**Background**

An events company runs one-pound robot combat at schools, clubs and fairs. Visitors who have no robot borrow one. The company builds its loan robots itself and repairs them at the ringside. It needs a small radio-controlled combat robot with fixed fork scoops in front, which wedge under an opponent and shove it into a wall or pit.

**Goals**

- Push a one-pound opponent whose wheels are locked, once the scoops carry half its weight (0.23 kg).
- Reach at least 0.5 m/s.
- Drive for half an hour on a charge, at an average of 9 W.
- Let a tyre be changed in five minutes with hand tools.
- Let visitors see the battery and radio from above.
- Cost no more than $500 each in materials and outside work. Five are built a year.

**Constraints**

- Class limit: 454 g, ready to run.
- Start box: 200 mm long, 125 mm wide.
- Apart from wheels and scoops, nothing lower than 5 mm above the floor.
- It must survive a wall met at full speed, a fall of 100 mm onto any one wheel (taken as 200 N), and a hand leaning on top with 100 N.
- Event rules ask for a hand switch on top that cuts all power and bears a 20 N push, a power light, and a drive that stops when the radio signal is lost.
- It must work with the company's 75 MHz FM transmitters and two-cell 7.4 V lithium packs, and charge without being opened. The chargers give 8.4 V at 0.7 A through a three-pin header of 2.5 mm pitch, whose shroud measures 5.75 x 9.9 mm.
- Use is indoors and dry, among dust and rubber crumbs.

The company has a general prototype workshop with machine tools, sheet metal work, welding, plastics printing and an electronics bench. It buys castings, mouldings, springs, gears, heat treatment, finishing and circuit boards from job shops.

The designer's answer:

**Getting under and pushing**

I start with the shove. A one-pound opponent with half its weight on my scoops keeps 2.2 N on its locked wheels. At a grip of 0.8 that resists with 1.8 N. The other half reaches the floor mostly through my steel tips, and at a friction of 0.3 it adds 0.7 N. I need about 2.5 N.

My robot should come to about 428 g, or 4.2 N. With all four wheels driven it can push 0.8 x 4.2 = 3.4 N. One driven pair is not enough. I estimate 2.6 N on the front wheels, which gives only 2.1 N of push. The rear pair is worse: a payload riding on the tines, 65 mm ahead of the front axle, takes 2.3 x 65 / 80 = 1.9 N off it. So all four wheels drive, and the robot steers by skidding.

Two motors with belts would save two gearmotors at 9.4 g each, but a lost belt would cost a wheel just the same, and belts need room and guards. I give each wheel its own bought 6 V gearmotor, 100:1 and 310 rpm. On 38 mm tyres that is π x 0.038 x 310 / 60 = 0.62 m/s.

For torque I take the worst case, with the whole robot and its payload on the front pair: 6.5 / 2 x 0.8 x 0.019 = 0.049 N m a wheel. The motor may give 0.042 N m lastingly and 0.067 N m at the controller's current limit. The tyre therefore slips before the motor reaches its limit, and the hardest pushes must be short.

**Forks that meet a wall**

At full speed the robot carries ½ x 0.428 x 0.62² = 0.082 J. If the forks give 2.2 mm, two of them share 74 N, so I design for 37 N on each, backward or upward.

A short bracket on the front wall is the obvious mount. Its screws could stand only some 20 mm apart in a thin plastic wall, and an upward blow at the tips would load them with over 100 N. Instead each fork has a long handle that lies along the lid, with screws 91.5 mm apart. The rear one is M4. The front one is M2 and passes through the lid into a bracket on the body. It sees about 60 N, and it also stops the fork from swinging round the M4.

The weakest section is at the M2 hole, where 4.8 mm of width is left in 2 mm sheet. An upward 37 N at the tips acts 62 mm ahead of it: 37 x 62 / 3.2 mm³ = 720 MPa. Soft stainless would bend, so the forks are 420 stainless, laser-cut, bent, and hardened to 46 HRC. In 1.5 mm sheet the same blow would give 1,280 MPa, which leaves no margin worth having. The eight tines come down to the floor at 17.5 degrees. Their tips are ground flat and lapped until all four wheels touch. That leaves hard, thin edges that can cut a visitor's hand, so each fork has a cover for its tips, worn whenever the robot is out of the arena. It is a sleeve printed in soft TPU, closed in front, 23 mm wide inside and 15 mm deep. A rubber band from the sleeve loops round the fork's neck, behind the shoulders, and keeps it on. The cover comes off once the robot stands in the arena and goes back on before it is lifted out. The model and the mass are those of the robot ready to run, without covers.

**Keeping a landing off the motor shafts**

If a wheel sat on its motor's 3 mm shaft, 200 N at the tyre's middle would act 16.3 mm from the motor's boss: 200 x 16.3 / 2.65 mm³ = 1,230 MPa. The shaft would bend at the first fall.

So each wheel gets a steel stub axle running in a 7 x 10 x 10 bronze bush. The hub is a cup that reaches back over the bearing, which puts the tyre's middle just inside the bush's outer end. The bush sees 200 / (7 x 10) = 2.9 MPa on average, and about four times that at its outer end, where the load acts. It sits in an aluminium cap screwed to the body, and the cap's 14 mm nose carries 14 MPa at its root. The motor's shaft now carries only torque and the weight of its own motor.

A motor held rigidly as well would fight the bush. It therefore hangs on the stub axle between two foam pads, and the walls of its channel take the torque.

The hub is acetal, turned, and driven by a 5 mm hexagon. The natural rubber tyre is stretched on. A brass ring squeezes it by 0.9 mm, and an aluminium disc holds the ring with one M3 screw. Take out that screw and the tyre comes off.

**Two decks in a 52 mm body**

Two 24 mm motors back to back span 54 mm over their front faces. That sets the body at 52 mm wide, with pads that reach out to the bearing caps. Over the discs the robot is 110 mm wide.

The speed controller, 52 x 36 mm, stands on posts just above the floor, between the motor pairs. Above it a tray carries the battery, receiver, switch, lamp, charge plug and antenna. Ribs in the body stand under the switch end of the tray, where a hand pushes down.

A leaning hand also sets the lid's height, because a lithium pack that is pressed could catch fire. With 100 N at its middle, the 1.5 mm panel bows by 0.0165 x 100 x 31.2² / 750 N mm = 2.1 mm. Each side of the lid takes 50 N some 7.5 mm inside the tub's wall and twists by 50 x 7.5 x 84 / (4 x 43,000 N mm²) = 0.18 rad, which lowers its inner edge by 1.5 mm. So the strapped pack has 5.1 mm free under the panel and 4.1 mm under the lid. With the lid 4 mm lower, only 1.1 mm and 0.1 mm would be left, and the hand would press on the pack. The straight part of each fork's neck is 24 mm long, to reach the floor from this height.

The cost aim decides how the body is made. Even a $2,500 injection mould spread over five bodies is $500 each, the whole target. I print the tub in PETG, standing on its floor, with its main overhangs at 45 degrees and only short bridges besides, so that it needs no supports. The tray has towers above and lugs below, so it is sintered from nylon powder, in one build with the motor clamps. The lid is routed from 2.5 mm ABS sheet. A tinted polycarbonate panel lies in it over the battery, held down by the fork handles. The gaps before and behind the panel let the charger and lamp through. The tyre's small two-part mould is the only moulding tool I pay for.

**Power and radio**

The pack is 730 mAh at 7.4 V, or 5.4 Wh: 36 minutes at 9 W. Its plus lead runs through a 3 A fuse and the main switch before it reaches the motor bridges. In the off position the same switch connects the charge plug, so the plug is dead while the robot runs.

A quarter-wave aerial at 75 MHz is a metre long and would wind itself into a wheel. I use a short sprung whip with a 2.2 µH coil at its foot. With the whip's 2 pF that tunes to 76 MHz.

Each motor has its own keyed plug on the board, and so have the switch, lamp and receiver. The leads to the tray have enough slack to lay it beside the tub.

**Putting it together and getting back in**

1. Melt the inserts into the tub and stick in the lower motor pads.
2. Fix a stub axle on each motor and slide the motors in from the sides. Fit caps and clamps.
3. Screw down the controller and plug in its leads.
4. Lower in the loaded tray and fit its three screws.
5. Fit hubs with tyres, then rings and discs.
6. Strap in the battery. Add panel, lid and forks, with six screws. Put the covers on the tips.

To reach the battery both forks and the lid must come off, and the lid has to be threaded up over the antenna. I accept that because the pack is charged in place.

**What the pound allows, and the rest of the check**

- **Mass, 454 g:** not shown yet. The estimate is 428 g. A heavier print and all the wire could bring it to about 445 g, so it must be weighed, and the tub lightened if it is over. The discs are hollowed for this reason: solid ones add 16 g, and 461 g is over.
- **Start box:** met, at about 182 x 110 mm.
- **Floor clearance, 5 mm:** met. The bearing caps are lowest at 6.5 mm; the tub's floor is at 12 mm.
- **Speed:** met, 0.62 m/s running free against 0.5; only a drag of 0.03 N m a wheel would use up the difference.
- **Push:** 3.4 N against 2.5 N on paper; to be tested on a dusty floor.
- **Half an hour at 9 W:** on paper a new pack's 5.4 Wh covers the 4.5 Wh; to be timed. A pack worn below 610 mAh falls short and must be replaced.
- **Tyre change:** one screw; the five minutes are to be tested.
- **View from above:** met through the panel; the lid's 31.2 mm wide window lies over both.
- **Wall at full speed:** the forks hold on paper, at 720 MPa against a yield of some 1,300; tub and lid are to be tested.
- **Fall onto one wheel:** on paper the axle's hexagon carries 23 MPa (its steel yields above 300), the cap 14 (240) and the bush 12 (55 at rest), so they hold. The acetal hub takes the blow off centre, on a web only 3 mm thick. The cap's pilot presses on the printed tub with about 12 MPa, and each of its M2 screws pulls with about 120 N, so a drop test must confirm it.
- **Hand on top, 100 N:** on paper the panel comes down 2.1 + 1.5 = 3.6 mm and has 5.1 mm above the strapped pack. Its free rear edge, over the receiver, bows more and has yet to be worked out. To be tested with a dummy pack, since a hand that reached the real one could set it on fire.
- **Switch:** it cuts all power; the 20 N push is to be tested.
- **Power light:** met, by a 3 mm LED on the switched 5 V rail, seen behind the panel.
- **Stop on lost signal, and current limit:** both are firmware, to be tested.
- **Radio and pack:** the receiver matches the transmitters, and the drive takes a two-cell pack; range is to be tested.
- **Charging:** to be tested with lid and forks on, since the charger's shroud passes one fork's handle by only 0.25 mm. The fork can shift 0.2 mm on its M2 screw and the plug 0.15 mm in its holder, so the handle must be cut back there.
- **Dust and crumbs:** to be tested, since the gearboxes are open, and so are the gaps before and behind the panel.
- **Cost:** not costed yet; parts, outside work and the tyre mould's share must still be added up against the $500. The printed tub and tray, the stock gearmotors and the parts turned from bar serve it.

Some weaknesses remain. The lid stands above the tyres, so a flipped robot cannot drive. Tips that ride on the floor will catch a raised seam. Both stay open until the company says whether a flipped robot is out and whether its floors have seams.

design.py (build123d, millimetres) builds the pieces and their assembly, and ends with product, the parts list, where each made piece names the folder of its shop programs. Its other words: bodies: what moves as one, the first standing still; joins: how the copies of a body hold; joints: a tree, each at 0 in the pose drawn; holds_by: the pair that keeps a setting, or hand, or load; flexible: thin and springy; stops: copies that meet at the end of a range; rolls: how it runs on the floor; cables: drawn only; order: each copy with the way it comes from, and how far; show: about six seconds of the product at work; along: threaded on before the wire is fixed; in_place: wound, tied or threaded where it sits; carries: the load of its use; yearly: how many are made in a year; spec: the ratings, loads, sizes and flows of such a product; drives: what moves each axis; tools: tool points with their payload. Part 1 of 2:

FILE: design.py
"""A one-pound, four-wheel-drive combat robot with two fixed fork scoops. The forks point to -x."""
from math import cos, pi, radians, sin

from build123d import *


UP = (Align.CENTER, Align.CENTER, Align.MIN)
DOWN = (Align.CENTER, Align.CENTER, Align.MAX)
SIDES = (-1, 1)  # left, right

# Wheels: stations are measured outward from the robot's middle plane
WHEELBASE, TYRE_D = 80, 38
AXLE_Z = TYRE_D / 2
AXLES = (-WHEELBASE / 2, WHEELBASE / 2)
WHEELS = [(x, side) for x in AXLES for side in SIDES]
HUB_Y, HUB_D, HUB_FLANGE = 31.5, 31, 8
TYRE_W, TYRE_R, TYRE_Y = 9, 1.5, HUB_Y + HUB_FLANGE
SEAT_D, TYRE_STRETCH, STEP_D = 28, 0.4, 26
CUP_D, MOUTH_D, MOUTH_DEPTH, WEB_Y = 23, 26.5, 3.2, 45.3  # the hub is a cup over the bearing cap, closed by a web
RING_D, RING_T, RING_PLAY = 33, 1.5, 0.2
RING_SQUEEZE, RING_FLOAT = 0.9, 0.15  # the ring presses the tyre 11%; ring and disc stand clear of the hub
RING_Y = TYRE_Y + TYRE_W - RING_T  # the ring lies flush in the tyre's wall
NOTCHES, NOTCH_D = 16, 3
DISC_Y, DISC_D, DISC_T, DISC_R = RING_Y + RING_T, 29, 6.5, 1
DISC_HOLE, DISC_HOLE_DEPTH = 6, 4
DISC_BOSS_D, DISC_RECESS_D, DISC_RECESS_DEPTH = 10, 24, 4  # the disc is hollowed from behind, to keep the robot within its weight class
PILOT_D, PILOT_L, PILOT_PLAY = 5, 1, 0.15  # the disc's seat on the axle
EDGE, HUB_EDGE = 0.3, 0.6

# Stub axle: a collar on the motor's shaft, a journal that reaches under the tyre, a hexagon that drives the hub
STUB_Y, COLLAR_D, COLLAR_L, JOURNAL_D, JOURNAL_PLAY, HEX, HEX_PLAY = 28.2, 10, 5.8, 7, 0.04, 5, 0.05
STUB_L, STUB_BORE_DEPTH, STUB_THREAD_L = DISC_Y + PILOT_L - STUB_Y, 9.3, 7.5
SET_Y, SET_L = STUB_Y + COLLAR_L / 2, 4

# Screws and inserts
M2_CLEAR, M3_CLEAR, M4_CLEAR, M3_CORE, TAPPING_PILOT, TAPPING_SINK_D = 2.4, 3.4, 4.5, 2.5, 1.7, 4.5
M2_INSERT, M3_INSERT, M4_INSERT, LID_INSERT_L, CLAMP_INSERT_L, CAP_INSERT_L = 3, 4, 5, 5, 3, 4

# N20 gearmotor: 12 x 10 section, boss 4, shaft 3 x 10 with its flat at 2.5
MOTOR_W, MOTOR_H, GEARBOX_L, CAN_L, MOTOR_Y = 12, 10, 9, 15, 27
SHAFT_D, SHAFT_PLAY, SHAFT_FLAT, SHAFT_L, FLAT_L = 3, 0.03, 1, 10, 8
TAG_X, TAG_L, TAIL_L, MOTOR_PLAY, TAIL_PLAY = 4.5, 1.5, 1, 0.25, 0.4
MOTOR_BACK = MOTOR_Y - GEARBOX_L - CAN_L

# Bearing cap: a pilot in the tub's pad, a flange, and a nose with the bush (ISO 2795, 7 x 10 x 10)
PAD_D, PAD_Y, CAP_D, CAP_T, CAP_SCREW_X = 26, 29, 25, 3, 10
SPIGOT_D, SPIGOT_L, SPIGOT_PLAY, NOSE_D, NOSE_GAP = 14, 1.7, 0.15, 14, 0.2
BUSH_D, BUSH_L, BUSH_GRIP, BUSH_PROUD, END_FLOAT, COLLAR_ROOM_D, LIP_D = 10, 10, 0.03, 0.5, 0.1, 11, 8
CAP_Y, BUSH_Y = PAD_Y - SPIGOT_L, STUB_Y + COLLAR_L + END_FLOAT
CAP_L = WEB_Y - NOSE_GAP - CAP_Y

# Motor mount: the gearmotor hangs on the stub axle and floats between two foam pads; the channel's walls take its torque
CRADLE_X, CRADLE_Z, CHANNEL_Z = 27.2, 21.4, AXLE_Z - MOTOR_H / 2 - MOTOR_PLAY  # each cradle runs from here to the end wall
CLAMP_Y, CLAMP_L, CLAMP_W, CLAMP_Z, CLAMP_SCREW_X = 11, 23, 8, 28.4, 9.3
MOTOR_PAD, MOTOR_PAD_SQUEEZE = (7, 7, 1.5), 0.45  # the clamp seats on the cradle and presses both pads 30%
LOWER_PAD_Z, UPPER_PAD_Z = AXLE_Z - MOTOR_H / 2 + MOTOR_PAD_SQUEEZE - MOTOR_PAD[2], AXLE_Z + MOTOR_H / 2 - MOTOR_PAD_SQUEEZE

# Tub
TUB_FRONT, TUB_REAR, TUB_W, TUB_Z, TUB_R, WALL = -54, 56, 52, 12, 5, 2
TUB_BEVEL = 4
NOSE_BEVEL = 7  # no deeper than leaves the front motors their floor
INNER_Y = TUB_W / 2 - WALL
BOSS_D, FORK_BOSS_D, BOSS_H, RIB_X, RIB_W, RIB_DEPTH = 8, 9, 9, 16, 2, 4
END_RIB_X, END_RIB_Y = 47, 5.7  # under the switch and the charge plug
BUTTRESS_X, BUTTRESS_W, BUTTRESS_DEPTH = 32, 3, 8  # backs each bearing cap's pad
EAR_W, EAR_T, NUT_SLOT = 8, 2.5, 4.1  # under the lid's lip, for each fork's neck screw and its nut
STUD_Y, STUD_Z, STUD_D, STUD_L, STUD_EDGE, STUD_SINK, SIDE_SCREW_Z = 20, 28, 6.5, 7, 0.7, 2, 29

# Lid and top panel
LID_L, LID_W, LID_T, LID_Z, LID_WAIST, LID_R, LID_EDGE = 122, 63, 2.5, 52, 2.5, 2, 0.6  # high enough to clear the strapped battery when a hand leans on it
LID_TOP, LID_SCREW_X = LID_Z + LID_T, 50
WINDOW_FRONT, WINDOW_REAR, WINDOW_W, WINDOW_R = -46, 38.3, 31.2, 8
PANEL_FRONT, PANEL_REAR, PANEL_W, PANEL_T, PANEL_R, PANEL_TAIL_R, PANEL_EDGE = -35.5, 31, 35, 1.5, 2, 12, 0.6
PANEL_PLAY, CUTTER_R = 0.2, 1.2

# Forks: x runs back from the start of the neck's bend
FORK_X, FORK_Y, FORK_T = -LID_L / 2, 19.5, 2
NECK_SCREW_X, HANDLE_SCREW_X, HANDLE_L, NECK_HALF = 2.5, 94, 105, 3.5
NECK_R, NECK_ANGLE, NECK_L = 5, 70, 24
BOWL_R, BOWL_ANGLE, BOWL_FLAT, TINE_R, TINE_ANGLE = 33, 40, 2.5, 66, 12.5
TIP_ANGLE, TIP_LAND = NECK_ANGLE - BOWL_ANGLE - TINE_ANGLE, 0.2  # the tips rest on the floor: they are lapped on a flat plate until all four wheels touch
HANDLE = [(0, NECK_HALF, 0), (55, 5.5, 400), (HANDLE_L, 9, 8.3)]  # x, half width, corner radius
BORDER_FROM, BORDER_INSET, BORDER_W, BORDER_DEPTH = 50, 2.2, 0.3, 0.3  # the line round the handle's broad end
SHOULDER = [(0, NECK_HALF, 0), (19.8, NECK_HALF, 16), (33.3, 12.2, 22), (60.3, 12.2, 200)]  # along the head, half width, radius
SLOT_ROOT, TAPER_FROM, TINE_PITCH, TIP_W, SLOT_MOUTH = 41.8, 74.3, 5.9, 2.4, 2.1
SLOT_W = 1.5

# Tray and what it carries
TRAY_Z, TRAY_T, TRAY_PLAY, TRAY_WAIST_X, TRAY_TAIL_W = 32.6, 1.5, 0.3, 28, 29.2
LUG, LUG_L, LUG_PLAY, POCKET_PLAY = 6, 8.5, 0.1, 0.25
TRAY_TOP, PAD_T = TRAY_Z + TRAY_T, 1.5
BATTERY_X, BATTERY_Y, BATTERY = -9.5, 1.5, (48, 34, 11.5)  # wholly under the top panel and the lid, its leads to the rear
STOP_T, BULKHEAD_Z, BULKHEAD_RIB, REAR_STOP = 2, 51.6, 5.5, (23, 7)  # a wall before the pack, and a stop behind it: width, height
FENCE_T, FENCE_PLAY = 1.2, 0.3  # keeps the connector off the pack
TRAY_WINDOWS, TRAY_WINDOW_W = ((-31, -17), (-2, 11)), 18  # from x to x
STRAP_X, STRAP_W, STRAP_T = BATTERY_X, 10, 0.8
COUPLER, COUPLER_NOSE, COUPLER_PITCH = (11.5, 5.5, 11.9), (5.5, 3.9, 10.3), 3.5  # each half of the battery's MR30 connector, lying on edge
RECEIVER_AT, RECEIVER, SERVO_PLUG = (24.5, 3), (14, 22, 9), (7.6, 10, 5.1)
COIL_D, COIL_L, COIL_LEAD = 2.8, 4.5, 1  # the antenna's loading coil
SWITCH, SWITCH_PITCH, SWITCH_TAG_L, TOWER_WALL = (6, 13, 6.5), 4.7, 3.5, 1.2
SWITCH_TOP, LOOP_X = LID_Z - 0.4, -2
LAMP_Z, EYE_R, EYE_X, EYE_Z, EYE_TAIL, TERMINAL_T, TERMINAL_L = 50, 1.6, 4.5, 42, 2.5, 0.4, 6
# Fittings that show through the lid
SWITCH_X, SLIDER, SWITCH_TRAVEL, LAMP_X = 42.5, (3.4, 7, 6.4), 3, 35.5
CHARGE_AT, CHARGE_Z = (-48.1, 10.2), 48  # the pack is charged in place through this plug
CHARGE_PLUG, CHARGE_FLANGE = (4.1, 8.3, 7.5), (5.7, 9.8, 0.8)  # JST XH, 3 pins
CHARGER_ROOM, HOLDER_PLAY, HOLDER_LIP = (7, 10.8), 0.15, 1.3  # room for the shroud of the charger's XH header; the lips stay under it
ANTENNA_AT, ANTENNA_D, ANTENNA_RISE, ANTENNA_R, ANTENNA_LEAN = (51, 11), 0.8, 12, 30, 15
ANTENNA_L, GROMMET_HOLE, TIP_CAP_D, TIP_CAP_L, TIP_CAP_BORE = 106, 3, 2.4, 6, (0.7, 5)

# Speed controller
BOARD, BOARD_Z, BOARD_R, BOARD_HOLE, BOARD_SCREWS = (52, 36, 1.6), 17, 2, 2.5, (45, 29)
BOARD_TOP = BOARD_Z + BOARD[2]
# JST sockets: pins, pitch, length, width, height, body's offset from the pins, hole, mated height
PH2, PH4 = (2, 2, 5.9, 4.5, 6, 0.55, 0.75, 8), (4, 2, 9.9, 4.5, 6, 0.55, 0.75, 8)
XH2, PIN_L = (2, 2.5, 7.4, 5.75, 7, 0.525, 1, 9.8), 3.4
PLUG_GRIP = 0.04
MOTOR_PORTS = [(21.5 * x / abs(x), 8 * side, 90 * x / abs(x)) for x, side in WHEELS]  # x, y, turn
SWITCH_PORT, RADIO_PORT, LAMP_PORT = (21, 0, -90), (12, -13.5, 0), (14, 13.5, 180)
PORTS = [*((PH2, at) for at in (*MOTOR_PORTS, LAMP_PORT)), (PH4, RADIO_PORT), (XH2, SWITCH_PORT)]
PIGTAIL_PADS, PIGTAIL_HOLE = [(-21, side * 2.3) for side in SIDES], 1.15  # plus and minus of the battery's socket are soldered through the board


def rounded(corners):
    """A face from (x, y, radius) corners."""
    with BuildSketch(mode=Mode.PRIVATE) as outline:
        Polygon(*[c[:2] for c in corners], align=None)
        for x, y, radius in corners:
            if radius:
                fillet(outline.vertices().sort_by_distance((x, y, 0))[0], radius)
    return outline.face()


def symmetric(corners):
    """Corners of one half, followed by their mirror image about the x axis."""
    return corners + [(x, -y, radius) for x, y, radius in reversed(corners)]


def turned(profile):
    """A face in the xz plane from (radius, z) corners, to be revolved about z."""
    with BuildSketch(Plane.XZ, mode=Mode.PRIVATE) as section:
        Polygon(*profile, align=None)
    return Plane.XZ * section.sketch_local.face()


# ---------------------------------------------------------------- forks
# The head's middle fibre: length, and the angle through which it turns down
FORK_PATH = [(radians(NECK_ANGLE) * (NECK_R + FORK_T / 2), NECK_ANGLE), (NECK_L, 0),
             (radians(BOWL_ANGLE) * (BOWL_R + FORK_T / 2), -BOWL_ANGLE), (BOWL_FLAT, 0),
             (radians(TINE_ANGLE) * (TINE_R + FORK_T / 2), -TINE_ANGLE)]


def fork_point(along, lift=0.0):
    """(x, z) of the head, so far along its middle fibre and so far above it."""
    x, z, slope = 0.0, FORK_T / 2, 0.0
    for length, turn in [*FORK_PATH, (along, 0)]:
        step = min(along, length)
        bend = radians(turn) * step / length if step else 0
        chord = step * sin(bend / 2) / (bend / 2) if bend else step
        x, z = x - chord * cos(slope + bend / 2), z - chord * sin(slope + bend / 2)
        slope, along = slope + bend, along - step
    return x - lift * sin(slope), z + lift * cos(slope)


BENT_L = sum(length for length, _ in FORK_PATH)
HEAD_L = BENT_L + (LID_TOP + fork_point(BENT_L, FORK_T / 2)[1] - TIP_LAND) / sin(radians(TIP_ANGLE))


def head_corners():
    """Half of the flat head, from the neck round two tines to the middle slot."""
    def tip(y):
        return [(HEAD_L, y + TIP_W / 2, 0.9), (HEAD_L, y - TIP_W / 2, 0.9)]

    def flank(y, side):
        return [(TAPER_FROM, y + side * SLOT_MOUTH / 2, 60), (SLOT_ROOT, y + side * SLOT_W / 2, 0.7)][::side]

    return [*SHOULDER, *tip(1.5 * TINE_PITCH), *flank(TINE_PITCH, 1), *flank(TINE_PITCH, -1), *tip(0.5 * TINE_PITCH), *flank(0, 1)]


def border_line():
    """An open line that follows the handle's edge."""
    inner = rounded(symmetric(HANDLE)).outer_wire().offset_2d(-BORDER_INSET)
    return Wire([edge for edge in inner.edges() if edge.center().X > BORDER_FROM])


def make_fork():
    view = Plane(origin=(0, 0, 0), x_dir=(-cos(radians(55)), 0, -sin(radians(55))), z_dir=(-sin(radians(55)), 0, cos(radians(55))))

    def seen(p):
        """A point of the flat head, as it lies after bending, seen square to the bowl."""
        x, z = fork_point(p.X, (FORK_T - TIP_LAND) / 2 * max(0, (p.X - SLOT_ROOT) / (HEAD_L - SLOT_ROOT)))
        return Vector(x, 0, z).dot(view.x_dir), p.Y

    flat = rounded(symmetric([(-NECK_R, NECK_HALF, 0), *head_corners()[1:]]))
    border = Pos(0, 0, FORK_T) * Face(border_line().offset_2d(BORDER_W / 2))
    with BuildPart() as fork:
        with BuildSketch(Plane.XZ):  # neck, bowl and tines from the side
            with BuildLine():
                for lift in (-FORK_T / 2, FORK_T / 2):
                    start = 0
                    for length, turn in [*FORK_PATH, (HEAD_L - BENT_L + FORK_T, 0)]:
                        a, b, c = (fork_point(start + f * length, lift) for f in (0, 0.5, 1))
                        ThreePointArc(a, b, c) if turn else Line(a, c)
                        start += length
                for along in (0, start):
                    Line(fork_point(along, -FORK_T / 2), fork_point(along, FORK_T / 2))
            make_face()
        extrude(amount=FORK_Y, both=True)
        with BuildSketch(view):  # shoulders and tines from above
            with BuildLine():
                for edge in flat.edges():
                    points = [seen(edge @ (k / 8)) if (edge @ (k / 8)).X > 0 else ((edge @ (k / 8)).X, (edge @ (k / 8)).Y) for k in range(9)]
                    Line(points[0], points[-1]) if abs(points[0][1] - points[-1][1]) < 1e-6 or abs(points[0][0] - points[-1][0]) < 1e-6 else Spline(*points)
            make_face()
        extrude(amount=HEAD_L, both=True, mode=Mode.INTERSECT)
        extrude(rounded(symmetric(HANDLE)), amount=FORK_T, dir=(0, 0, 1))
        extrude(border, amount=BORDER_DEPTH, dir=(0, 0, -1), mode=Mode.SUBTRACT)
        split(bisect_by=Plane.XY.offset(-LID_TOP))  # the tips are ground flat to the floor
        for x, d in ((NECK_SCREW_X, M2_CLEAR), (HANDLE_SCREW_X, M4_CLEAR)):
            with Locations((x, 0, 0)):
                Cylinder(d / 2, FORK_T, align=UP, mode=Mode.SUBTRACT)
    return fork.part


# ---------------------------------------------------------------- body
LID_SCREWS = [(k * LID_SCREW_X, 0) for k in SIDES]
NECK_SCREWS, HANDLE_SCREWS = ([(FORK_X + x, side * FORK_Y) for side in SIDES] for x in (NECK_SCREW_X, HANDLE_SCREW_X))
CLAMP_SCREWS = [(x + k * CLAMP_SCREW_X, side * CLAMP_Y) for x, side in WHEELS for k in SIDES]
CAP_SCREWS = [(x + k * CAP_SCREW_X, side) for x, side in WHEELS for k in SIDES]
BOARD_POSTS = [(i * BOARD_SCREWS[0] / 2, k * BOARD_SCREWS[1] / 2) for i in SIDES for k in SIDES]


def axle(x, side, station=0):
    """A motor's frame: z outward along the axle, y up."""
    return Location(Plane((x, side * station, AXLE_Z), x_dir=(-side, 0, 0), z_dir=(0, side, 0)))


def tub_form(inset):
    """The tub's outside, or the room that lies so far inside it."""
    front, rear, half, low = TUB_FRONT + inset, TUB_REAR - inset, TUB_W / 2 - inset, TUB_Z + inset
    bevel, nose = TUB_BEVEL - 0.6 * inset, NOSE_BEVEL - 0.6 * inset
    with BuildPart(mode=Mode.PRIVATE) as form:
        with BuildSketch(Plane.XY.offset(low)):
            with Locations(((front + rear) / 2, 0)):
                RectangleRounded(rear - front, 2 * half, TUB_R - inset)
        extrude(amount=LID_Z - low)
        with BuildSketch(Plane.XZ):
            Polygon((front, LID_Z), (front, low + nose), (front + nose, low), (rear - bevel, low), (rear, low + bevel), (rear, LID_Z), align=None)
        extrude(amount=TUB_W, both=True, mode=Mode.INTERSECT)
        with BuildSketch(Plane.YZ):
            Polygon((-half, LID_Z), (-half, low + bevel), (bevel - half, low), (half - bevel, low), (half, low + bevel), (half, LID_Z), align=None)
        extrude(amount=LID_L, both=True, mode=Mode.INTERSECT)
    return form.part


def corbel(d, reach):
    """A screw boss hanging from z = 0, joined to the wall that lies at x = reach and sloped under at 45 degrees."""
    with BuildPart(mode=Mode.PRIVATE) as boss:
        with BuildSketch():
            Circle(d / 2)
            Rectangle(reach + WALL / 2, d, align=(Align.MIN, Align.CENTER))
        extrude(amount=-(BOSS_H + d + reach))
        split(bisect_by=Plane((-d / 2, 0, -BOSS_H + d / 4), z_dir=(1, 0, 1)))
    return boss.part


def fork_ear():
    """A bracket hanging from z = 0 on the front wall: a plate on a gusset, with a pocket that keeps the nut from turning."""
    root = TUB_FRONT + WALL - 0.5
    with BuildPart(mode=Mode.PRIVATE) as ear:
        with BuildSketch(Plane.XZ):
            Polygon((root, 0), (FORK_X, 0), (FORK_X, -EAR_T), (root, FORK_X - root - EAR_T), align=None)
        extrude(amount=EAR_W / 2, both=True)
        with BuildSketch(Plane.XY.offset(-EAR_T)):
            with Locations((FORK_X + NECK_SCREW_X, 0)):
                RegularPolygon(NUT_SLOT / 2, 6, major_radius=False)
                Rectangle(EAR_W, NUT_SLOT, align=(Align.MAX, Align.CENTER))
        extrude(amount=-EAR_W, mode=Mode.SUBTRACT)
        with Locations((FORK_X + NECK_SCREW_X, 0)):
            Hole(M2_CLEAR / 2)
    return ear.part


def make_tub():
    outside, room = tub_form(0), tub_form(WALL)
    front_boss, rear_boss = corbel(BOSS_D, -LID_SCREW_X - TUB_FRONT - WALL), corbel(BOSS_D, TUB_REAR - WALL - LID_SCREW_X)
    fork_boss, ear = corbel(FORK_BOSS_D, INNER_Y - FORK_Y), fork_ear()
    half, high = MOTOR_W / 2 + MOTOR_PLAY, MOTOR_H + 2 * MOTOR_PLAY
    with BuildPart() as tub:
        add(outside)
        add(room, mode=Mode.SUBTRACT)
        # motor cradles, buttresses, tray ribs and board posts
        with Locations(*[(i * (CRADLE_X + WHEELBASE / 4), 0, TUB_Z) for i in SIDES]):
            Box(WHEELBASE / 2, TUB_W, CRADLE_Z - TUB_Z, align=UP)
        with Locations(*[(i * BUTTRESS_X, side * INNER_Y, TUB_Z) for i in SIDES for side in SIDES]):
            Box(BUTTRESS_W, 2 * BUTTRESS_DEPTH, TRAY_Z - TUB_Z, align=UP)
        with Locations(*[(i * RIB_X, side * INNER_Y, TUB_Z) for i in SIDES for side in SIDES]):
            Box(RIB_W, 2 * RIB_DEPTH, TRAY_Z - TUB_Z, align=UP)
        with Locations(*[(i * (END_RIB_X + RIB_DEPTH), side * END_RIB_Y, TUB_Z) for i in SIDES for side in SIDES]):
            Box(2 * RIB_DEPTH, RIB_W, TRAY_Z - TUB_Z, align=UP)
        with Locations(*[(x, y, TUB_Z) for x, y in BOARD_POSTS]):
            Cylinder(M2_INSERT, BOARD_Z - TUB_Z, align=UP)
        add(outside, mode=Mode.INTERSECT)
        # a pad for each bearing cap
        with Locations(*[axle(x, side, PAD_Y) for x, side in WHEELS]):
            Cylinder(PAD_D / 2, PAD_Y - INNER_Y, align=DOWN)
        with Locations(*[(x, side * INNER_Y, TUB_Z) for x, side in WHEELS]):
            Box(MOTOR_W + 2 * WALL, 6, TUB_BEVEL, align=UP)
        split(bisect_by=Plane.XY.offset(TUB_Z))
        # a channel for each pair of motors, its roof sloped to print, with a stop between their tails and a pocket under each can
        with BuildSketch(Plane.XZ):
            with Locations(*[(x, CHANNEL_Z) for x in AXLES]):
                Polygon((-half, 0), (half, 0), (half, high), (half - WALL, high + WALL), (WALL - half, high + WALL), (-half, high), align=None)
        extrude(amount=MOTOR_Y, both=True, mode=Mode.SUBTRACT)
        with Locations(*[(x, 0, CHANNEL_Z) for x in AXLES]):
            Box(4, 2 * (MOTOR_BACK - TAIL_L - TAIL_PLAY), high / 2 + 1.4, align=UP)
        with Locations(*[(x, side * CLAMP_Y, LOWER_PAD_Z) for x, side in WHEELS]):
            Box(MOTOR_PAD[0] + 2 * POCKET_PLAY, MOTOR_PAD[1] + 2 * POCKET_PLAY, MOTOR_PAD[2], align=UP, mode=Mode.SUBTRACT)
        # a saddle for each cap's pilot, through which the motor passes
        with Locations(*[axle(x, side, MOTOR_Y) for x, side in WHEELS]):
            Cylinder((SPIGOT_D + SPIGOT_PLAY) / 2, PAD_Y - MOTOR_Y, align=UP, mode=Mode.SUBTRACT)
            Box(SPIGOT_D + SPIGOT_PLAY, PAD_D, PAD_Y - MOTOR_Y, align=(Align.CENTER, Align.MAX, Align.MIN), mode=Mode.SUBTRACT)
            Box(2 * half, high, PAD_Y - MOTOR_Y, align=UP, mode=Mode.SUBTRACT)
        with Locations(*[(0, side * FORK_Y, LID_Z) for side in SIDES]):
            add(ear)
        for (x, y), boss, turn in zip(LID_SCREWS + HANDLE_SCREWS, (front_boss, rear_boss, fork_boss, fork_boss), (180, 0, -90, 90)):
            add(Location((x, y, LID_Z), (0, 0, turn)) * boss)
        for places, d in ((LID_SCREWS, M3_INSERT), (HANDLE_SCREWS, M4_INSERT)):
            with Locations(*[(x, y, LID_Z) for x, y in places]):
                Cylinder(d / 2, LID_INSERT_L + 1.5, align=DOWN, mode=Mode.SUBTRACT)
        with Locations(*[(x, y, CRADLE_Z) for x, y in CLAMP_SCREWS], *[(x, y, BOARD_Z) for x, y in BOARD_POSTS]):
            Cylinder(M2_INSERT / 2, CLAMP_INSERT_L + 1, align=DOWN, mode=Mode.SUBTRACT)
        with Locations(*[axle(x, side, PAD_Y) for x, side in CAP_SCREWS]):
            Cylinder(M2_INSERT / 2, CAP_INSERT_L + 2, align=DOWN, mode=Mode.SUBTRACT)
        with Locations(Location((0, 0, SIDE_SCREW_Z), (90, 0, 0))):
            Cylinder(M2_CLEAR / 2, TUB_W, mode=Mode.SUBTRACT)
        with Locations(Location((TUB_FRONT, STUD_Y, STUD_Z), (0, 90, 0))):
            Cylinder(M2_CLEAR / 2, WALL + 0.5, align=UP, mode=Mode.SUBTRACT)
    return tub.part


def window_corners():
    """The lid's window, with the notch in which the charge plug stands."""
    notch_x, notch_y = CHARGE_AT[0] - CHARGER_ROOM[0] / 2, CHARGE_AT[1] - CHARGER_ROOM[1] / 2
    half = WINDOW_W / 2
    return [(WINDOW_FRONT, -half, PANEL_R), (WINDOW_REAR, -half, WINDOW_R), (WINDOW_REAR, half, WINDOW_R),
            (notch_x, half, CUTTER_R), (notch_x, notch_y, CUTTER_R), (WINDOW_FRONT, notch_y, CUTTER_R)]


def panel_corners(play=0.0):
    return symmetric([(PANEL_FRONT - play, -PANEL_W / 2 - play, PANEL_R + play), (PANEL_REAR + play, -PANEL_W / 2 - play, PANEL_TAIL_R + play)])


SLIDER_SLOT = (SLIDER[0] + 1.4, SLIDER[1] + SWITCH_TRAVEL + 1.8)
LID_HOLES = {M2_CLEAR: NECK_SCREWS, GROMMET_HOLE: [ANTENNA_AT], M3_CLEAR: LID_SCREWS, M4_CLEAR: HANDLE_SCREWS}


def lid_plan():
    """A rectangle whose long sides are waisted."""
    with BuildSketch(mode=Mode.PRIVATE) as plan:
        with BuildLine():
            for s in SIDES:
                ThreePointArc((-LID_L / 2, s * LID_W / 2), (0, s * (LID_W / 2 - LID_WAIST)), (LID_L / 2, s * LID_W / 2))
                Line((s * LID_L / 2, -LID_W / 2), (s * LID_L / 2, LID_W / 2))
        make_face()
        fillet(plan.vertices(), LID_R)
    return plan.face()


def make_lid():
    with BuildPart() as lid:
        extrude(lid_plan(), amount=LID_T, dir=(0, 0, 1))
        chamfer(lid.edges().group_by(Axis.Z)[-1], LID_EDGE)
        extrude(rounded(window_corners()), amount=LID_T, dir=(0, 0, 1), mode=Mode.SUBTRACT)
        extrude(Pos(0, 0, LID_T) * rounded(panel_corners(PANEL_PLAY)), amount=PANEL_T, dir=(0, 0, -1), mode=Mode.SUBTRACT)
        with BuildSketch():
            with Locations((SWITCH_X, 0)):
                RectangleRounded(*SLIDER_SLOT, CUTTER_R)
            for d, places in LID_HOLES.items():
                with Locations(*places):
                    Circle(d / 2)
        extrude(amount=LID_T, mode=Mode.SUBTRACT)
    return lid.part


def make_top_panel():
    with BuildPart() as panel:
        extrude(rounded(panel_corners()), amount=PANEL_T, dir=(0, 0, 1))
        chamfer(panel.edges().group_by(Axis.Z)[-1], PANEL_EDGE)
    return panel.part


def make_front_stud():
    with BuildPart() as stud:
        Cylinder(STUD_D / 2, STUD_L, align=UP)
        chamfer(stud.edges().sort_by(Axis.Z)[-1], STUD_EDGE)
        with Locations((0, 0, STUD_L)):
            CounterBoreHole(M2_CLEAR / 2, TAPPING_SINK_D / 2, STUD_SINK)
    return stud.part


# ---------------------------------------------------------------- wheels and drives
HUB_L, SEAT_END, CUP_FLOOR = DISC_Y - RING_FLOAT - HUB_Y, RING_Y - RING_FLOAT - HUB_Y, WEB_Y - HUB_Y
JOURNAL_END, HEX_END, HEX_LEAD = WEB_Y - STUB_Y, DISC_Y - RING_FLOAT - STUB_Y, 0.6


def make_hub():
    with BuildPart() as hub:
        revolve(turned([(MOUTH_D / 2, 0), (HUB_D / 2 - HUB_EDGE, 0), (HUB_D / 2, HUB_EDGE), (HUB_D / 2, HUB_FLANGE), (SEAT_D / 2, HUB_FLANGE),
                        (SEAT_D / 2, SEAT_END - EDGE), (SEAT_D / 2 - EDGE, SEAT_END), (STEP_D / 2, SEAT_END), (STEP_D / 2, HUB_L - EDGE), (STEP_D / 2 - EDGE, HUB_L),
                        (0, HUB_L), (0, CUP_FLOOR), (CUP_D / 2, CUP_FLOOR), (CUP_D / 2, MOUTH_DEPTH), (MOUTH_D / 2, MOUTH_DEPTH)]), Axis.Z)
        with BuildSketch():
            RegularPolygon(HEX / 2, 6, major_radius=False)
        extrude(amount=HUB_L, mode=Mode.SUBTRACT)
    return hub.part


def make_stub_axle():
    collar, journal, pilot = COLLAR_D / 2, (JOURNAL_D - JOURNAL_PLAY) / 2, (PILOT_D - PILOT_PLAY) / 2
    with BuildPart() as stub:
        revolve(turned([(SHAFT_D / 2 + EDGE, 0), (collar, 0), (collar, COLLAR_L), (journal, COLLAR_L), (journal, HEX_END - HEX_LEAD), (pilot, HEX_END),
                        (pilot, STUB_L - EDGE), (pilot - EDGE, STUB_L), (M3_CORE / 2, STUB_L), (M3_CORE / 2, STUB_BORE_DEPTH + 0.4),
                        (SHAFT_D / 2, STUB_BORE_DEPTH), (SHAFT_D / 2, EDGE)]), Axis.Z)
        with BuildSketch(Plane.XY.offset(JOURNAL_END)):
            Circle(collar)
            RegularPolygon((HEX - HEX_PLAY) / 2, 6, major_radius=False, mode=Mode.SUBTRACT)
        extrude(amount=STUB_L, mode=Mode.SUBTRACT)
        with Locations((0, 0, STUB_L)):  # M3
            Cylinder(1.5, STUB_THREAD_L, align=DOWN, mode=Mode.SUBTRACT)
        with Locations(Location((0, 0, SET_Y - STUB_Y), (0, 90, 0))):  # M3
            Cylinder(1.5, COLLAR_D, align=UP, mode=Mode.SUBTRACT)
    return stub.part


def make_tyre():
    with BuildPart() as tyre:
        with BuildSketch():
            Circle(TYRE_D / 2)
            Circle((SEAT_D - TYRE_STRETCH) / 2, mode=Mode.SUBTRACT)
        extrude(amount=TYRE_W)
        fillet(tyre.edges().filter_by(GeomType.CIRCLE).group_by(SortBy.RADIUS)[-1], TYRE_R)
        with Locations((0, 0, TYRE_W)):
            Cylinder(RING_D / 2 + RING_PLAY, RING_T - RING_SQUEEZE, align=DOWN, mode=Mode.SUBTRACT)
    return tyre.part


def make_bead_ring():
    with BuildPart() as ring:
        with BuildSketch():
            Circle(RING_D / 2)
            Circle((STEP_D + RING_PLAY) / 2, mode=Mode.SUBTRACT)
            with PolarLocations(RING_D / 2, NOTCHES):
                Circle(NOTCH_D / 2, mode=Mode.SUBTRACT)
        extrude(amount=RING_T)
    return ring.part


def make_wheel_disc():
    r, floor = DISC_D / 2, DISC_T - DISC_HOLE_DEPTH
    with BuildPart() as disc:
        revolve(turned([(PILOT_D / 2 + EDGE, 0), (r - EDGE, 0), (r, EDGE), (r, DISC_T), (DISC_HOLE / 2 + EDGE, DISC_T),
                        (DISC_HOLE / 2, DISC_T - EDGE), (DISC_HOLE / 2, floor), (M3_CLEAR / 2, floor), (M3_CLEAR / 2, PILOT_L), (PILOT_D / 2, PILOT_L), (PILOT_D / 2, EDGE)]), Axis.Z)
        fillet(disc.edges().filter_by(GeomType.CIRCLE).group_by(Axis.Z)[-1].sort_by(SortBy.RADIUS)[-1], DISC_R)
        with BuildSketch():
            Circle(DISC_RECESS_D / 2)
            Circle(DISC_BOSS_D / 2, mode=Mode.SUBTRACT)
        extrude(amount=DISC_RECESS_DEPTH, mode=Mode.SUBTRACT)
    return disc.part


FLANGE_TOP, BUSH_MOUTH, BUSH_FLOOR = SPIGOT_L + CAP_T, BUSH_Y + BUSH_PROUD - CAP_Y, BUSH_Y + BUSH_L - CAP_Y


def make_bearing_cap():
    r, spigot, nose, seat = CAP_D / 2, SPIGOT_D / 2, NOSE_D / 2, BUSH_D / 2
    with BuildPart() as cap:
        revolve(turned([(COLLAR_ROOM_D / 2, 0), (spigot - EDGE, 0), (spigot, EDGE), (spigot, SPIGOT_L), (r, SPIGOT_L), (r, FLANGE_TOP - EDGE), (r - EDGE, FLANGE_TOP),
                        (nose, FLANGE_TOP), (nose, CAP_L - EDGE), (nose - EDGE, CAP_L), (LIP_D / 2, CAP_L), (LIP_D / 2, BUSH_FLOOR), (seat, BUSH_FLOOR),
                        (seat, BUSH_MOUTH + EDGE), (seat + EDGE, BUSH_MOUTH), (COLLAR_ROOM_D / 2, BUSH_MOUTH)]), Axis.Z)
        with GridLocations(2 * CAP_SCREW_X, 0, 2, 1):
            Hole(M2_CLEAR / 2)
    return cap.part


def make_motor_clamp():
    with BuildPart() as clamp:
        with BuildSketch():
            RectangleRounded(CLAMP_L, CLAMP_W, 1.5)
            with GridLocations(2 * CLAMP_SCREW_X, 0, 2, 1):
                Circle(M2_CLEAR / 2, mode=Mode.SUBTRACT)
        extrude(amount=CLAMP_Z - CRADLE_Z)
        Box(MOTOR_W + 2 * MOTOR_PLAY, CLAMP_W, UPPER_PAD_Z + MOTOR_PAD[2] - CRADLE_Z, align=UP, mode=Mode.SUBTRACT)
    return clamp.part


def make_motor_pad():
    with BuildPart() as pad:
        with BuildSketch():
            RectangleRounded(*MOTOR_PAD[:2], 1)
        extrude(amount=MOTOR_PAD[2])
    return pad.part


def make_wall_bush():
    with BuildPart() as bush:  # as pressed in on a sizing mandrel, which leaves the bore at H7
        Cylinder((BUSH_D + BUSH_GRIP) / 2, BUSH_L, align=UP)
        Hole(JOURNAL_D / 2)
        chamfer(bush.edges().filter_by(GeomType.CIRCLE), EDGE)
    return bush.part


def make_gearbox():
    with BuildPart() as gearbox:
        with Locations(*[(0, 0, z) for z in (-GEARBOX_L, -4.6, -0.8)]):
            Box(MOTOR_W, MOTOR_H, 0.8, align=UP)
        with Locations((4.5, 3.5), (-4.5, -3.5)):
            Cylinder(1.1, GEARBOX_L, align=DOWN)
        with Locations((-2.9, 2), (2.9, -2)):  # the two gear pins
            Cylinder(0.9, GEARBOX_L, align=DOWN)
        with Locations((-2.9, 2, -7.6), (2.9, -2, -6.6), (-2.9, 2, -5.6), (2.9, -2, -3.4)):
            Cylinder(2.8, 0.6, align=UP)
        with Locations((0, 0, -2.4)):
            Cylinder(3.2, 1.2, align=UP)
        with Locations((0, 0, 0.7)):
            Cylinder(2, 5, align=DOWN)
            Cylinder(SHAFT_D / 2, 4.2, align=DOWN, mode=Mode.SUBTRACT)
    return gearbox.part


def make_motor():
    with BuildPart() as motor:
        with BuildSketch(Plane.XY.offset(-GEARBOX_L)):
            Circle(MOTOR_W / 2)
            Rectangle(MOTOR_W, MOTOR_H, mode=Mode.INTERSECT)
        extrude(amount=-CAN_L)
        with Locations((0, 0, -GEARBOX_L - CAN_L)):
            Cylinder(2.3, TAIL_L, align=DOWN)
            with GridLocations(2 * TAG_X, 0, 2, 1):
                Box(0.4, 1.6, TAG_L, align=DOWN)
    return motor.part


def make_output_shaft():
    with BuildPart() as shaft:
        with Locations((0, 0, -3.45)):
            Cylinder((SHAFT_D - SHAFT_PLAY) / 2, SHAFT_L + 3.45, align=UP)
        chamfer(shaft.edges().sort_by(Axis.Z)[-1], EDGE)
        with Locations((SHAFT_FLAT, 0, SHAFT_L - FLAT_L)):
            Box(SHAFT_D, SHAFT_D, SHAFT_L, align=(Align.MIN, Align.CENTER, Align.MIN), mode=Mode.SUBTRACT)
    return shaft.part


def make_capacitor():
    with BuildPart() as capacitor:
        with Locations((0, 3.8, 0)):
            Box(4, 2.2, 1.6)
            Box(2 * TAG_X + 0.4, 0.4, 0.4)
        with Locations(*[(k * TAG_X, 2.3, 0) for k in SIDES]):
            Box(0.4, 3, 0.4)
    return capacitor.part


# ---------------------------------------------------------------- tray and electrics
EYE_AT = (ANTENNA_AT[0] - EYE_X, ANTENNA_AT[1] + EYE_R)
BATTERY_FRONT, BATTERY_REAR = (BATTERY_X + k * BATTERY[0] / 2 for k in SIDES)
BATTERY_LEFT, BATTERY_RIGHT = (BATTERY_Y + k * BATTERY[1] / 2 for k in SIDES)
FENCE_Y = BATTERY_LEFT - FENCE_PLAY - FENCE_T
COUPLER_AT = (BATTERY_X, FENCE_Y - COUPLER[1] / 2, TRAY_TOP + COUPLER[2] / 2)  # where its halves meet, beside the pack and under the strap
POWER_WAY, RADIO_WAY = (-33, -19, 19.5), (RECEIVER_AT[0] - 1.2, -18)  # cable ways in the tray: a notch from x to x and how far out; a hole


def charge_holder():
    """Two columns and a bridge, with a groove for the plug's flange. The plug slides in from the front, where the tub's wall shuts it in. Centred under the plug."""
    seat, back = CHARGE_Z - TRAY_Z, CHARGE_PLUG[0] / 2 + HOLDER_PLAY
    front, groove = CHARGE_PLUG[0] / 2 - CHARGE_FLANGE[0], CHARGE_FLANGE[2] + HOLDER_PLAY
    open_in_front = (Align.MAX, Align.CENTER, Align.MIN)
    with BuildPart(mode=Mode.PRIVATE) as holder:
        with Locations((back + TOWER_WALL, 0)):
            Box(back + TOWER_WALL - front, CHARGE_FLANGE[1] + 2 * (HOLDER_PLAY + TOWER_WALL), seat + groove + HOLDER_LIP, align=open_in_front)
            Box(CHARGE_FLANGE[1], 2 * XH2[1] + 1.5, seat - TOWER_WALL, align=open_in_front, mode=Mode.SUBTRACT)  # for the leads
        with Locations((back, 0)):
            Box(CHARGE_FLANGE[1], 2 * XH2[1] + 1.5, seat, align=open_in_front, mode=Mode.SUBTRACT)
        with Locations((back, 0, seat)):
            Box(CHARGE_FLANGE[1], CHARGE_FLANGE[1] + 2 * HOLDER_PLAY, groove, align=open_in_front, mode=Mode.SUBTRACT)
            Box(CHARGE_FLANGE[1], CHARGE_PLUG[1] + 2 * HOLDER_PLAY, CHARGE_PLUG[2], align=open_in_front, mode=Mode.SUBTRACT)
    return holder.part


def make_tray():
    front, rear, half = TUB_FRONT + WALL, TUB_REAR - WALL - 0.5, INNER_Y - TRAY_PLAY
    switch_z, pocket = SWITCH_TOP - SWITCH[2] - TRAY_Z, [size + 2 * POCKET_PLAY for size in SWITCH[:2]]
    plan = symmetric([(front, -half, TUB_R - WALL + 0.3), (TRAY_WAIST_X, -half, 1), (TRAY_WAIST_X, -TRAY_TAIL_W / 2, 0), (rear, -TRAY_TAIL_W / 2, 1)])
    holder, bulkhead = charge_holder(), BATTERY_FRONT - POCKET_PLAY - STOP_T
    with BuildPart() as tray:
        extrude(rounded(plan), amount=TRAY_T, dir=(0, 0, 1))
        # towers for the switch, the lamp, the charge plug and the antenna
        with Locations((SWITCH_X, 0)):
            Box(pocket[0] + 2 * TOWER_WALL, pocket[1] + 2 * TOWER_WALL, LID_Z - TRAY_Z - 0.5, align=UP)
        with Locations((LAMP_X, 0)):
            Cylinder(3.2, LAMP_Z + 1 - TRAY_Z, align=UP)
        add(Pos(*CHARGE_AT) * holder)
        with Locations(EYE_AT):
            Cylinder(2.6, EYE_Z - ANTENNA_D / 2 - TRAY_Z, align=UP)
            Hole(TAPPING_PILOT / 2)
        with Locations((SWITCH_X, 0, switch_z)):
            Box(*pocket, SWITCH[2], align=UP, mode=Mode.SUBTRACT)
            Box(SWITCH[0] - 2, SWITCH[1] - 1.6, switch_z, align=DOWN, mode=Mode.SUBTRACT)
        with Locations((LAMP_X, 0, LAMP_Z + 1 - TRAY_Z)):
            CounterBoreHole(1.6, 1.9 + POCKET_PLAY, 1)
        # a ribbed bulkhead stops the battery and guards it from the gap in the lid; a low wall stops it behind, and a fence at its side
        with Locations((bulkhead, 0)):
            Box(STOP_T, BATTERY[1], BULKHEAD_Z - TRAY_Z, align=(Align.MIN, Align.CENTER, Align.MIN))
        with BuildSketch(*[Plane.XZ.offset(side * (BATTERY[1] - STOP_T) / 2) for side in SIDES]):
            Polygon((bulkhead, TRAY_T), (bulkhead, BULKHEAD_Z - TRAY_Z), (bulkhead - BULKHEAD_RIB, TRAY_T), align=None)
        extrude(amount=STOP_T / 2, both=True)
        with Locations((BATTERY_REAR + POCKET_PLAY, BATTERY_RIGHT, TRAY_T)):
            Box(STOP_T, *REAR_STOP, align=(Align.MIN, Align.MAX, Align.MIN))
        with Locations((bulkhead, FENCE_Y, TRAY_T)):
            Box(BATTERY_X + COUPLER[0] + STOP_T - bulkhead, FENCE_T, COUPLER[2], align=Align.MIN)
        # lugs for the two side screws and the front stud
        with Locations(*[(0, side * (INNER_Y - LUG_PLAY - LUG_L / 2), TRAY_T) for side in SIDES]):
            Box(LUG, LUG_L, TRAY_TOP - SIDE_SCREW_Z + LUG / 2, align=DOWN)
        with BuildSketch():
            add(rounded(plan))
            with Locations((front + LUG_L / 2, STUD_Y)):
                Rectangle(LUG_L, LUG, mode=Mode.INTERSECT)
        extrude(amount=TRAY_Z - STUD_Z + LUG / 2, dir=(0, 0, -1))
        with Locations(Location((0, 0, SIDE_SCREW_Z - TRAY_Z), (90, 0, 0))):
            Cylinder(TAPPING_PILOT / 2, TUB_W, mode=Mode.SUBTRACT)
        with Locations(Location((front, STUD_Y, STUD_Z - TRAY_Z), (0, 90, 0))):
            Cylinder(TAPPING_PILOT / 2, LUG_L, align=UP, mode=Mode.SUBTRACT)
        for x, way in ((BOSS_D / 2 + TRAY_PLAY - LID_SCREW_X, Align.MAX), (SWITCH_X, Align.MIN)):  # to pass the lid's bosses
            with Locations((x, 0)):
                Box(2 * BOSS_D, BOSS_D + 2 * TRAY_PLAY, LID_Z - TRAY_Z, align=(way, Align.CENTER, Align.MIN), mode=Mode.SUBTRACT)
        with BuildSketch():
            with Locations((STRAP_X, BATTERY_RIGHT - 0.2)):  # a slot and a notch for the strap
                Rectangle(STRAP_W + 1, STRAP_T + 1, align=(Align.CENTER, Align.MIN))
            with Locations((STRAP_X, FENCE_Y - COUPLER[1] + 0.2)):
                Rectangle(STRAP_W + 1, STRAP_W, align=(Align.CENTER, Align.MAX))
            with Locations((POWER_WAY[0], -POWER_WAY[2])):
                RectangleRounded(POWER_WAY[1] - POWER_WAY[0], STRAP_W, 1, align=(Align.MIN, Align.MAX))
            with Locations(RADIO_WAY):
                RectangleRounded(7, 7, 1.5)
            with Locations(CHARGE_AT):
                Rectangle(CHARGE_PLUG[0], 2 * XH2[1] + 1.5)
            for start, end in TRAY_WINDOWS:  # lightening
                with Locations(((start + end) / 2, 0)):
                    RectangleRounded(end - start, TRAY_WINDOW_W, 3)
        extrude(amount=TRAY_T, mode=Mode.SUBTRACT)
    return tray.part


def make_battery_pad():
    with BuildPart() as pad:
        with BuildSketch():
            RectangleRounded(*BATTERY[:2], 2)
        extrude(amount=PAD_T)
    return pad.part


def make_receiver_pad():
    with BuildPart() as pad:
        with BuildSketch():
            RectangleRounded(*RECEIVER[:2], 2)
        extrude(amount=PAD_T)
    return pad.part


def make_battery():
    with BuildPart() as battery:
        Box(*BATTERY, align=UP)
        fillet(battery.edges().filter_by(Axis.X), 2)
    return battery.part


def make_battery_plug():
    with BuildPart() as plug:  # MR30, female
        Box(*COUPLER, align=(Align.MIN, Align.CENTER, Align.CENTER))
        Box(*COUPLER_NOSE, align=(Align.MAX, Align.CENTER, Align.CENTER))
        chamfer(plug.edges().filter_by(Axis.X).group_by(Axis.X)[0].group_by(Axis.Z)[-1], 1)  # key
    return plug.part


def make_battery_socket():
    length, width, height = COUPLER_NOSE
    with BuildPart() as socket:  # MR30, male
        Box(*COUPLER, align=(Align.MAX, Align.CENTER, Align.CENTER))
        with BuildSketch(Plane.YZ) as mouth:
            Rectangle(width - PLUG_GRIP, height - PLUG_GRIP)
            chamfer(mouth.vertices().group_by(Axis.Y)[-1], 0.9)  # key
        extrude(amount=-length - 0.3, mode=Mode.SUBTRACT)
    return socket.part


def make_strap():
    high, left = TRAY_T + PAD_T + BATTERY[2], FENCE_Y - COUPLER[1]
    with BuildPart() as strap:
        with BuildSketch(Plane.YZ):
            bundle = Polygon((BATTERY_RIGHT, 0), (BATTERY_RIGHT, high), (BATTERY_LEFT, high), (left, TRAY_T + COUPLER[2]), (left, 0), align=None)
            offset(amount=STRAP_T)
            add(bundle, mode=Mode.SUBTRACT)
        extrude(amount=STRAP_W / 2, both=True)
    return strap.part


def make_receiver():
    with BuildPart() as receiver:
        Box(*RECEIVER, align=UP)
        fillet(receiver.edges().filter_by(Axis.Z), 1)
        with BuildSketch(Plane.XY.offset(RECEIVER[2])):  # crystal
            with Locations((0, 6)):
                SlotOverall(8, 3.2)
        extrude(amount=2.5)
        with Locations((0, -RECEIVER[1] / 2, RECEIVER[2] / 2)):  # two rows of three pins at 2.54
            Box(SERVO_PLUG[0] - PLUG_GRIP, 8, SERVO_PLUG[2] - PLUG_GRIP, mode=Mode.SUBTRACT)
    return receiver.part


def make_receiver_plug():
    with BuildPart() as plug:
        Box(*SERVO_PLUG, align=(Align.CENTER, Align.MAX, Align.CENTER))
    return plug.part


def make_switch():
    with BuildPart() as switch:
        Box(*SWITCH, align=DOWN)
        Box(SLIDER[0] + 0.1, SLIDER[1] + SWITCH_TRAVEL, 1.5, align=DOWN, mode=Mode.SUBTRACT)
        with Locations(*[(0, k * SWITCH_PITCH, -SWITCH[2]) for k in (-1, 0, 1)]):
            Box(2, 0.6, SWITCH_TAG_L, align=DOWN)
    return switch.part


def make_switch_slider():
    with BuildPart() as slider:
        Box(*SLIDER, align=UP)
        fillet(slider.edges().group_by(Axis.Z)[-1], 0.8)
    return slider.part


def make_lamp():
    with BuildPart() as lamp:  # LED 3
        Cylinder(1.5, 5.2, align=UP)
        fillet(lamp.edges().sort_by(Axis.Z)[-1], 1.45)
        Cylinder(1.9, 1, align=UP)
        with GridLocations(0, 2.5, 1, 2):
            Box(0.5, 0.5, 4, align=DOWN)
    return lamp.part


def make_charge_plug():
    with BuildPart() as plug:
        Box(*CHARGE_PLUG, align=UP)
        with Locations((CHARGE_PLUG[0] / 2, 0)):
            Box(*CHARGE_FLANGE, align=(Align.MAX, Align.CENTER, Align.MIN))
        with Locations(*[(0, k * XH2[1], CHARGE_PLUG[2]) for k in (-1, 0, 1)]):
            Box(1, 1, 4, align=DOWN, mode=Mode.SUBTRACT)
    return plug.part


def make_antenna():
    lean = radians(ANTENNA_LEAN)
    top = EYE_R + ANTENNA_RISE
    knee = Vector(0, ANTENNA_R * (1 - cos(lean)), top + ANTENNA_R * sin(lean))
    with BuildPart() as antenna:
        with BuildLine() as path:
            Line((EYE_TAIL - EYE_X, 2 * EYE_R), (-EYE_X, 2 * EYE_R))
            CenterArc((-EYE_X, EYE_R), EYE_R, 90, 180)
            Line((-EYE_X, 0, 0), (-EYE_R, 0, 0))
            TangentArc((-EYE_R, 0, 0), (0, 0, EYE_R), tangent=(1, 0, 0))
            Line((0, 0, EYE_R), (0, 0, top))
            TangentArc((0, 0, top), knee, tangent=(0, 0, 1))
            Line(knee, knee + Vector(0, sin(lean), cos(lean)) * ANTENNA_L)
        with BuildSketch(Plane((EYE_TAIL - EYE_X, 2 * EYE_R, 0), z_dir=(-1, 0, 0))):
            Circle(ANTENNA_D / 2)
        sweep(path=path.wire())
    return antenna.part


def antenna_end():
    """A frame at the antenna's end, z along the wire."""
    lean = radians(ANTENNA_LEAN)
    knee = Pos(*ANTENNA_AT, EYE_Z) * Pos(0, ANTENNA_R * (1 - cos(lean)), EYE_R + ANTENNA_RISE + ANTENNA_R * sin(lean))
    return knee * Rot(-ANTENNA_LEAN, 0, 0) * Pos(0, 0, ANTENNA_L)


def make_antenna_cap():
    with BuildPart() as cap:
        with Locations((0, 0, -TIP_CAP_BORE[1])):
            Cylinder(TIP_CAP_D / 2, TIP_CAP_L, align=UP)
        fillet(cap.edges().sort_by(Axis.Z)[-1], 1)
        Cylinder(TIP_CAP_BORE[0] / 2, TIP_CAP_BORE[1], align=DOWN, mode=Mode.SUBTRACT)
    return cap.part


def make_aerial_terminal():
    with BuildPart() as terminal:  # solder tag M2
        with BuildSketch():
            Circle(2.25)
            Rectangle(TERMINAL_L, 2, align=(Align.MAX, Align.CENTER))
            Circle(1.15, mode=Mode.SUBTRACT)
        extrude(amount=TERMINAL_T)
    return terminal.part


def make_loading_coil():
    with BuildPart() as coil:  # axial choke; its upper lead lies on the solder tag
        with Locations((0, 0, -COIL_LEAD)):
            Cylinder(COIL_D / 2, COIL_L, align=DOWN)
            fillet(coil.edges().filter_by(GeomType.CIRCLE), 0.6)
        with Locations((0, 0, 2 * COIL_LEAD)):
            Box(0.5, 0.5, COIL_L + 4 * COIL_LEAD, align=DOWN)
    return coil.part


def make_grommet():
    with BuildPart() as grommet:
        Cylinder(GROMMET_HOLE / 2, LID_T, align=UP)
        with Locations((0, 0, -0.6), (0, 0, LID_T)):
            Cylinder(GROMMET_HOLE / 2 + 0.6, 0.6, align=UP)
        Hole(ANTENNA_D / 2 + 0.1)
    return grommet.part


def port(at):
    """A socket's frame on the board, at the middle of its row of pins."""
    return Location((at[0], at[1], 0), (0, 0, at[2]))


def pin_row(kind):
    return [((k - (kind[0] - 1) / 2) * kind[1], 0) for k in range(kind[0])]


def make_speed_controller():
    with BuildPart() as board:
        with BuildSketch():
            RectangleRounded(*BOARD[:2], BOARD_R)
            with Locations(*BOARD_POSTS):
                Circle(BOARD_HOLE / 2, mode=Mode.SUBTRACT)
            with Locations(*PIGTAIL_PADS):
                Circle(PIGTAIL_HOLE / 2, mode=Mode.SUBTRACT)
            for kind, at in PORTS:
                with Locations(port(at)), Locations(*pin_row(kind)):
                    Circle(kind[6] / 2, mode=Mode.SUBTRACT)
        extrude(amount=BOARD[2])
    return board.part

def make_socket(kind):
    _, _, length, width, height, shift, hole, _ = kind
    with BuildPart() as socket:
        with Locations((0, -shift)):
            Box(length, width, height, align=UP)
        with Locations((0, -shift, 1.5)):
            Box(length - 1.2, width - 1.2, height, align=UP, mode=Mode.SUBTRACT)
            with Locations((0, width / 2, 1)):  # keyway
                Box(1.2, 2, height, align=UP, mode=Mode.SUBTRACT)
        with Locations(*pin_row(kind)):
            Cylinder(hole / 2 - 0.05, PIN_L, align=DOWN)
    return socket.part


def make_plug(kind):
    _, _, length, width, height, shift, _, mated = kind
    with BuildPart() as plug:
        with Locations((0, -shift, 1.5)):
            Box(length - 1.2 + PLUG_GRIP, width - 1.2 + PLUG_GRIP, mated - 1.5, align=UP)
            with Locations((0, width / 2 - 0.5, 1)):  # key
                Box(1.1, 0.8, mated - 2.5, align=UP)
        with Locations((0, -shift, mated)):
            Box(length, width - 1.2 + PLUG_GRIP, 0.8, align=DOWN)
    return plug.part


# ---------------------------------------------------------------- standard parts
def make_cap_screw(d, length, head_d, key):
    with BuildPart() as screw:  # ISO 4762
        Cylinder(head_d / 2, d, align=UP)
        chamfer(screw.edges().sort_by(Axis.Z)[-1], d / 12)
        Cylinder(d / 2, length, align=DOWN)
        with BuildSketch(Plane.XY.offset(d)):
            RegularPolygon(key / 2, 6, major_radius=False)
        extrude(amount=-0.55 * d, mode=Mode.SUBTRACT)
    return screw.part


def make_button_screw(length):
    with BuildPart() as screw:  # ISO 7380 M3
        with BuildSketch(Plane.XZ):
            with BuildLine():
                Polyline((1.2, 1.65), (0, 1.65), (0, -length), (1.5, -length), (1.5, 0), (2.85, 0), (2.85, 0.3))
                RadiusArc((2.85, 0.3), (1.2, 1.65), -3)
            make_face()
        revolve(axis=Axis.Z)
        with BuildSketch(Plane.XY.offset(1.65)):
            RegularPolygon(1, 6, major_radius=False)
        extrude(amount=-1.1, mode=Mode.SUBTRACT)
    return screw.part


def make_pan_screw(d, length, head_d, head_h):
    with BuildPart() as screw:  # pan head, cross recess
        Cylinder(head_d / 2, head_h, align=UP)
        fillet(screw.edges().sort_by(Axis.Z)[-1], head_h / 2)
        Cylinder(d / 2, length, align=DOWN)
        chamfer(screw.edges().sort_by(Axis.Z)[0], d / 8)
        with Locations((0, 0, head_h)):
            for turn in (0, 90):
                Box(0.5 * head_d, 0.12 * head_d, 0.6 * head_h, rotation=(0, 0, turn), align=DOWN, mode=Mode.SUBTRACT)
    return screw.part


def make_set_screw():
    with BuildPart() as screw:  # ISO 4026 M3
        Cylinder(1.5, SET_L, align=DOWN)
        chamfer(screw.edges().sort_by(Axis.Z)[0], 0.35)
        with BuildSketch():
            RegularPolygon(0.75, 6, major_radius=False)
        extrude(amount=-2, mode=Mode.SUBTRACT)
    return screw.part


def make_lock_nut():
    with BuildPart() as nut:  # ISO 10511 M2
        with BuildSketch():
            RegularPolygon(2, 6, major_radius=False)
        extrude(amount=1.6)
        Cylinder(1.9, 2.2, align=UP)
        Hole(1)
    return nut.part


def make_ring(bore, outside, length, align):
    with BuildPart() as ring:  # heat-set inserts
        Cylinder(outside / 2, length, align=align)
        Hole(bore / 2)
    return ring.part


def wheel(x, side, station):
    """A wheel's frame: z outward along the axle, x up, toward the set screw."""
    return Location(Plane((x, side * station, AXLE_Z), x_dir=(0, 0, 1), z_dir=(0, side, 0)))


COIL_AT = (EYE_AT[0] - TERMINAL_L, EYE_AT[1], EYE_Z + ANTENNA_D / 2 + TERMINAL_T + 0.25)


if __name__ == "__main__":
    fork, hub, stub_axle, tyre, bead_ring, disc = make_fork(), make_hub(), make_stub_axle(), make_tyre(), make_bead_ring(), make_wheel_disc()
    cap, bush, clamp, motor_pad = make_bearing_cap(), make_wall_bush(), make_motor_clamp(), make_motor_pad()
    motor, gearbox, shaft, capacitor = make_motor(), make_gearbox(), make_output_shaft(), make_capacitor()
    sockets, plugs = ({kind: make(kind) for kind in (PH2, PH4, XH2)} for make in (make_socket, make_plug))
    tapping, board_screw, long_m2_screw = make_pan_screw(2.2, 9.5, 4.2, 1.8), make_cap_screw(2, 5, 3.8, 1.5), make_cap_screw(2, 10, 3.8, 1.5)
    m2_screw, m4_screw, button_screw, set_screw = make_cap_screw(2, 8, 3.8, 1.5), make_cap_screw(4, 10, 7, 3), make_button_screw(8), make_set_screw()
    m2_insert, m3_insert, m4_insert = (make_ring(*size, DOWN) for size in ((2, M2_INSERT, CLAMP_INSERT_L), (3, M3_INSERT, LID_INSERT_L), (4, M4_INSERT, LID_INSERT_L)))
    cap_insert, lock_nut = make_ring(2, M2_INSERT, CAP_INSERT_L, DOWN), make_lock_nut()
    on_board, on_front, fork_top = Pos(0, 0, BOARD_TOP), Location((TUB_FRONT, STUD_Y, STUD_Z), (0, -90, 0)), LID_TOP + FORK_T
    assembly = Compound(children=[
        Location() * make_tub(),  # Tub-1
        Location((0, 0, LID_Z)) * make_lid(),  # Lid-1
        Location((0, 0, LID_TOP - PANEL_T)) * make_top_panel(),  # Top panel-1
        *[Location((FORK_X, s * FORK_Y, LID_TOP)) * fork for s in SIDES],  # Fork
        *[Location((x, y, fork_top)) * m4_screw for x, y in HANDLE_SCREWS],  # Handle screw
        *[Location((x, y, LID_Z)) * m4_insert for x, y in HANDLE_SCREWS],  # Handle insert
        *[Location((x, y, fork_top)) * long_m2_screw for x, y in NECK_SCREWS],  # Neck screw
        *[Location((x, y, LID_Z - EAR_T), (180, 0, 0)) * lock_nut for x, y in NECK_SCREWS],  # Neck nut
        Location((*LID_SCREWS[0], LID_TOP)) * button_screw,  # Front lid screw-1
        Location((*LID_SCREWS[1], LID_TOP)) * button_screw,  # Rear lid screw-1
        *[Location((x, y, LID_Z)) * m3_insert for x, y in LID_SCREWS],  # Lid insert
        *[axle(x, s, MOTOR_Y) * motor for x, s in WHEELS],  # Motor
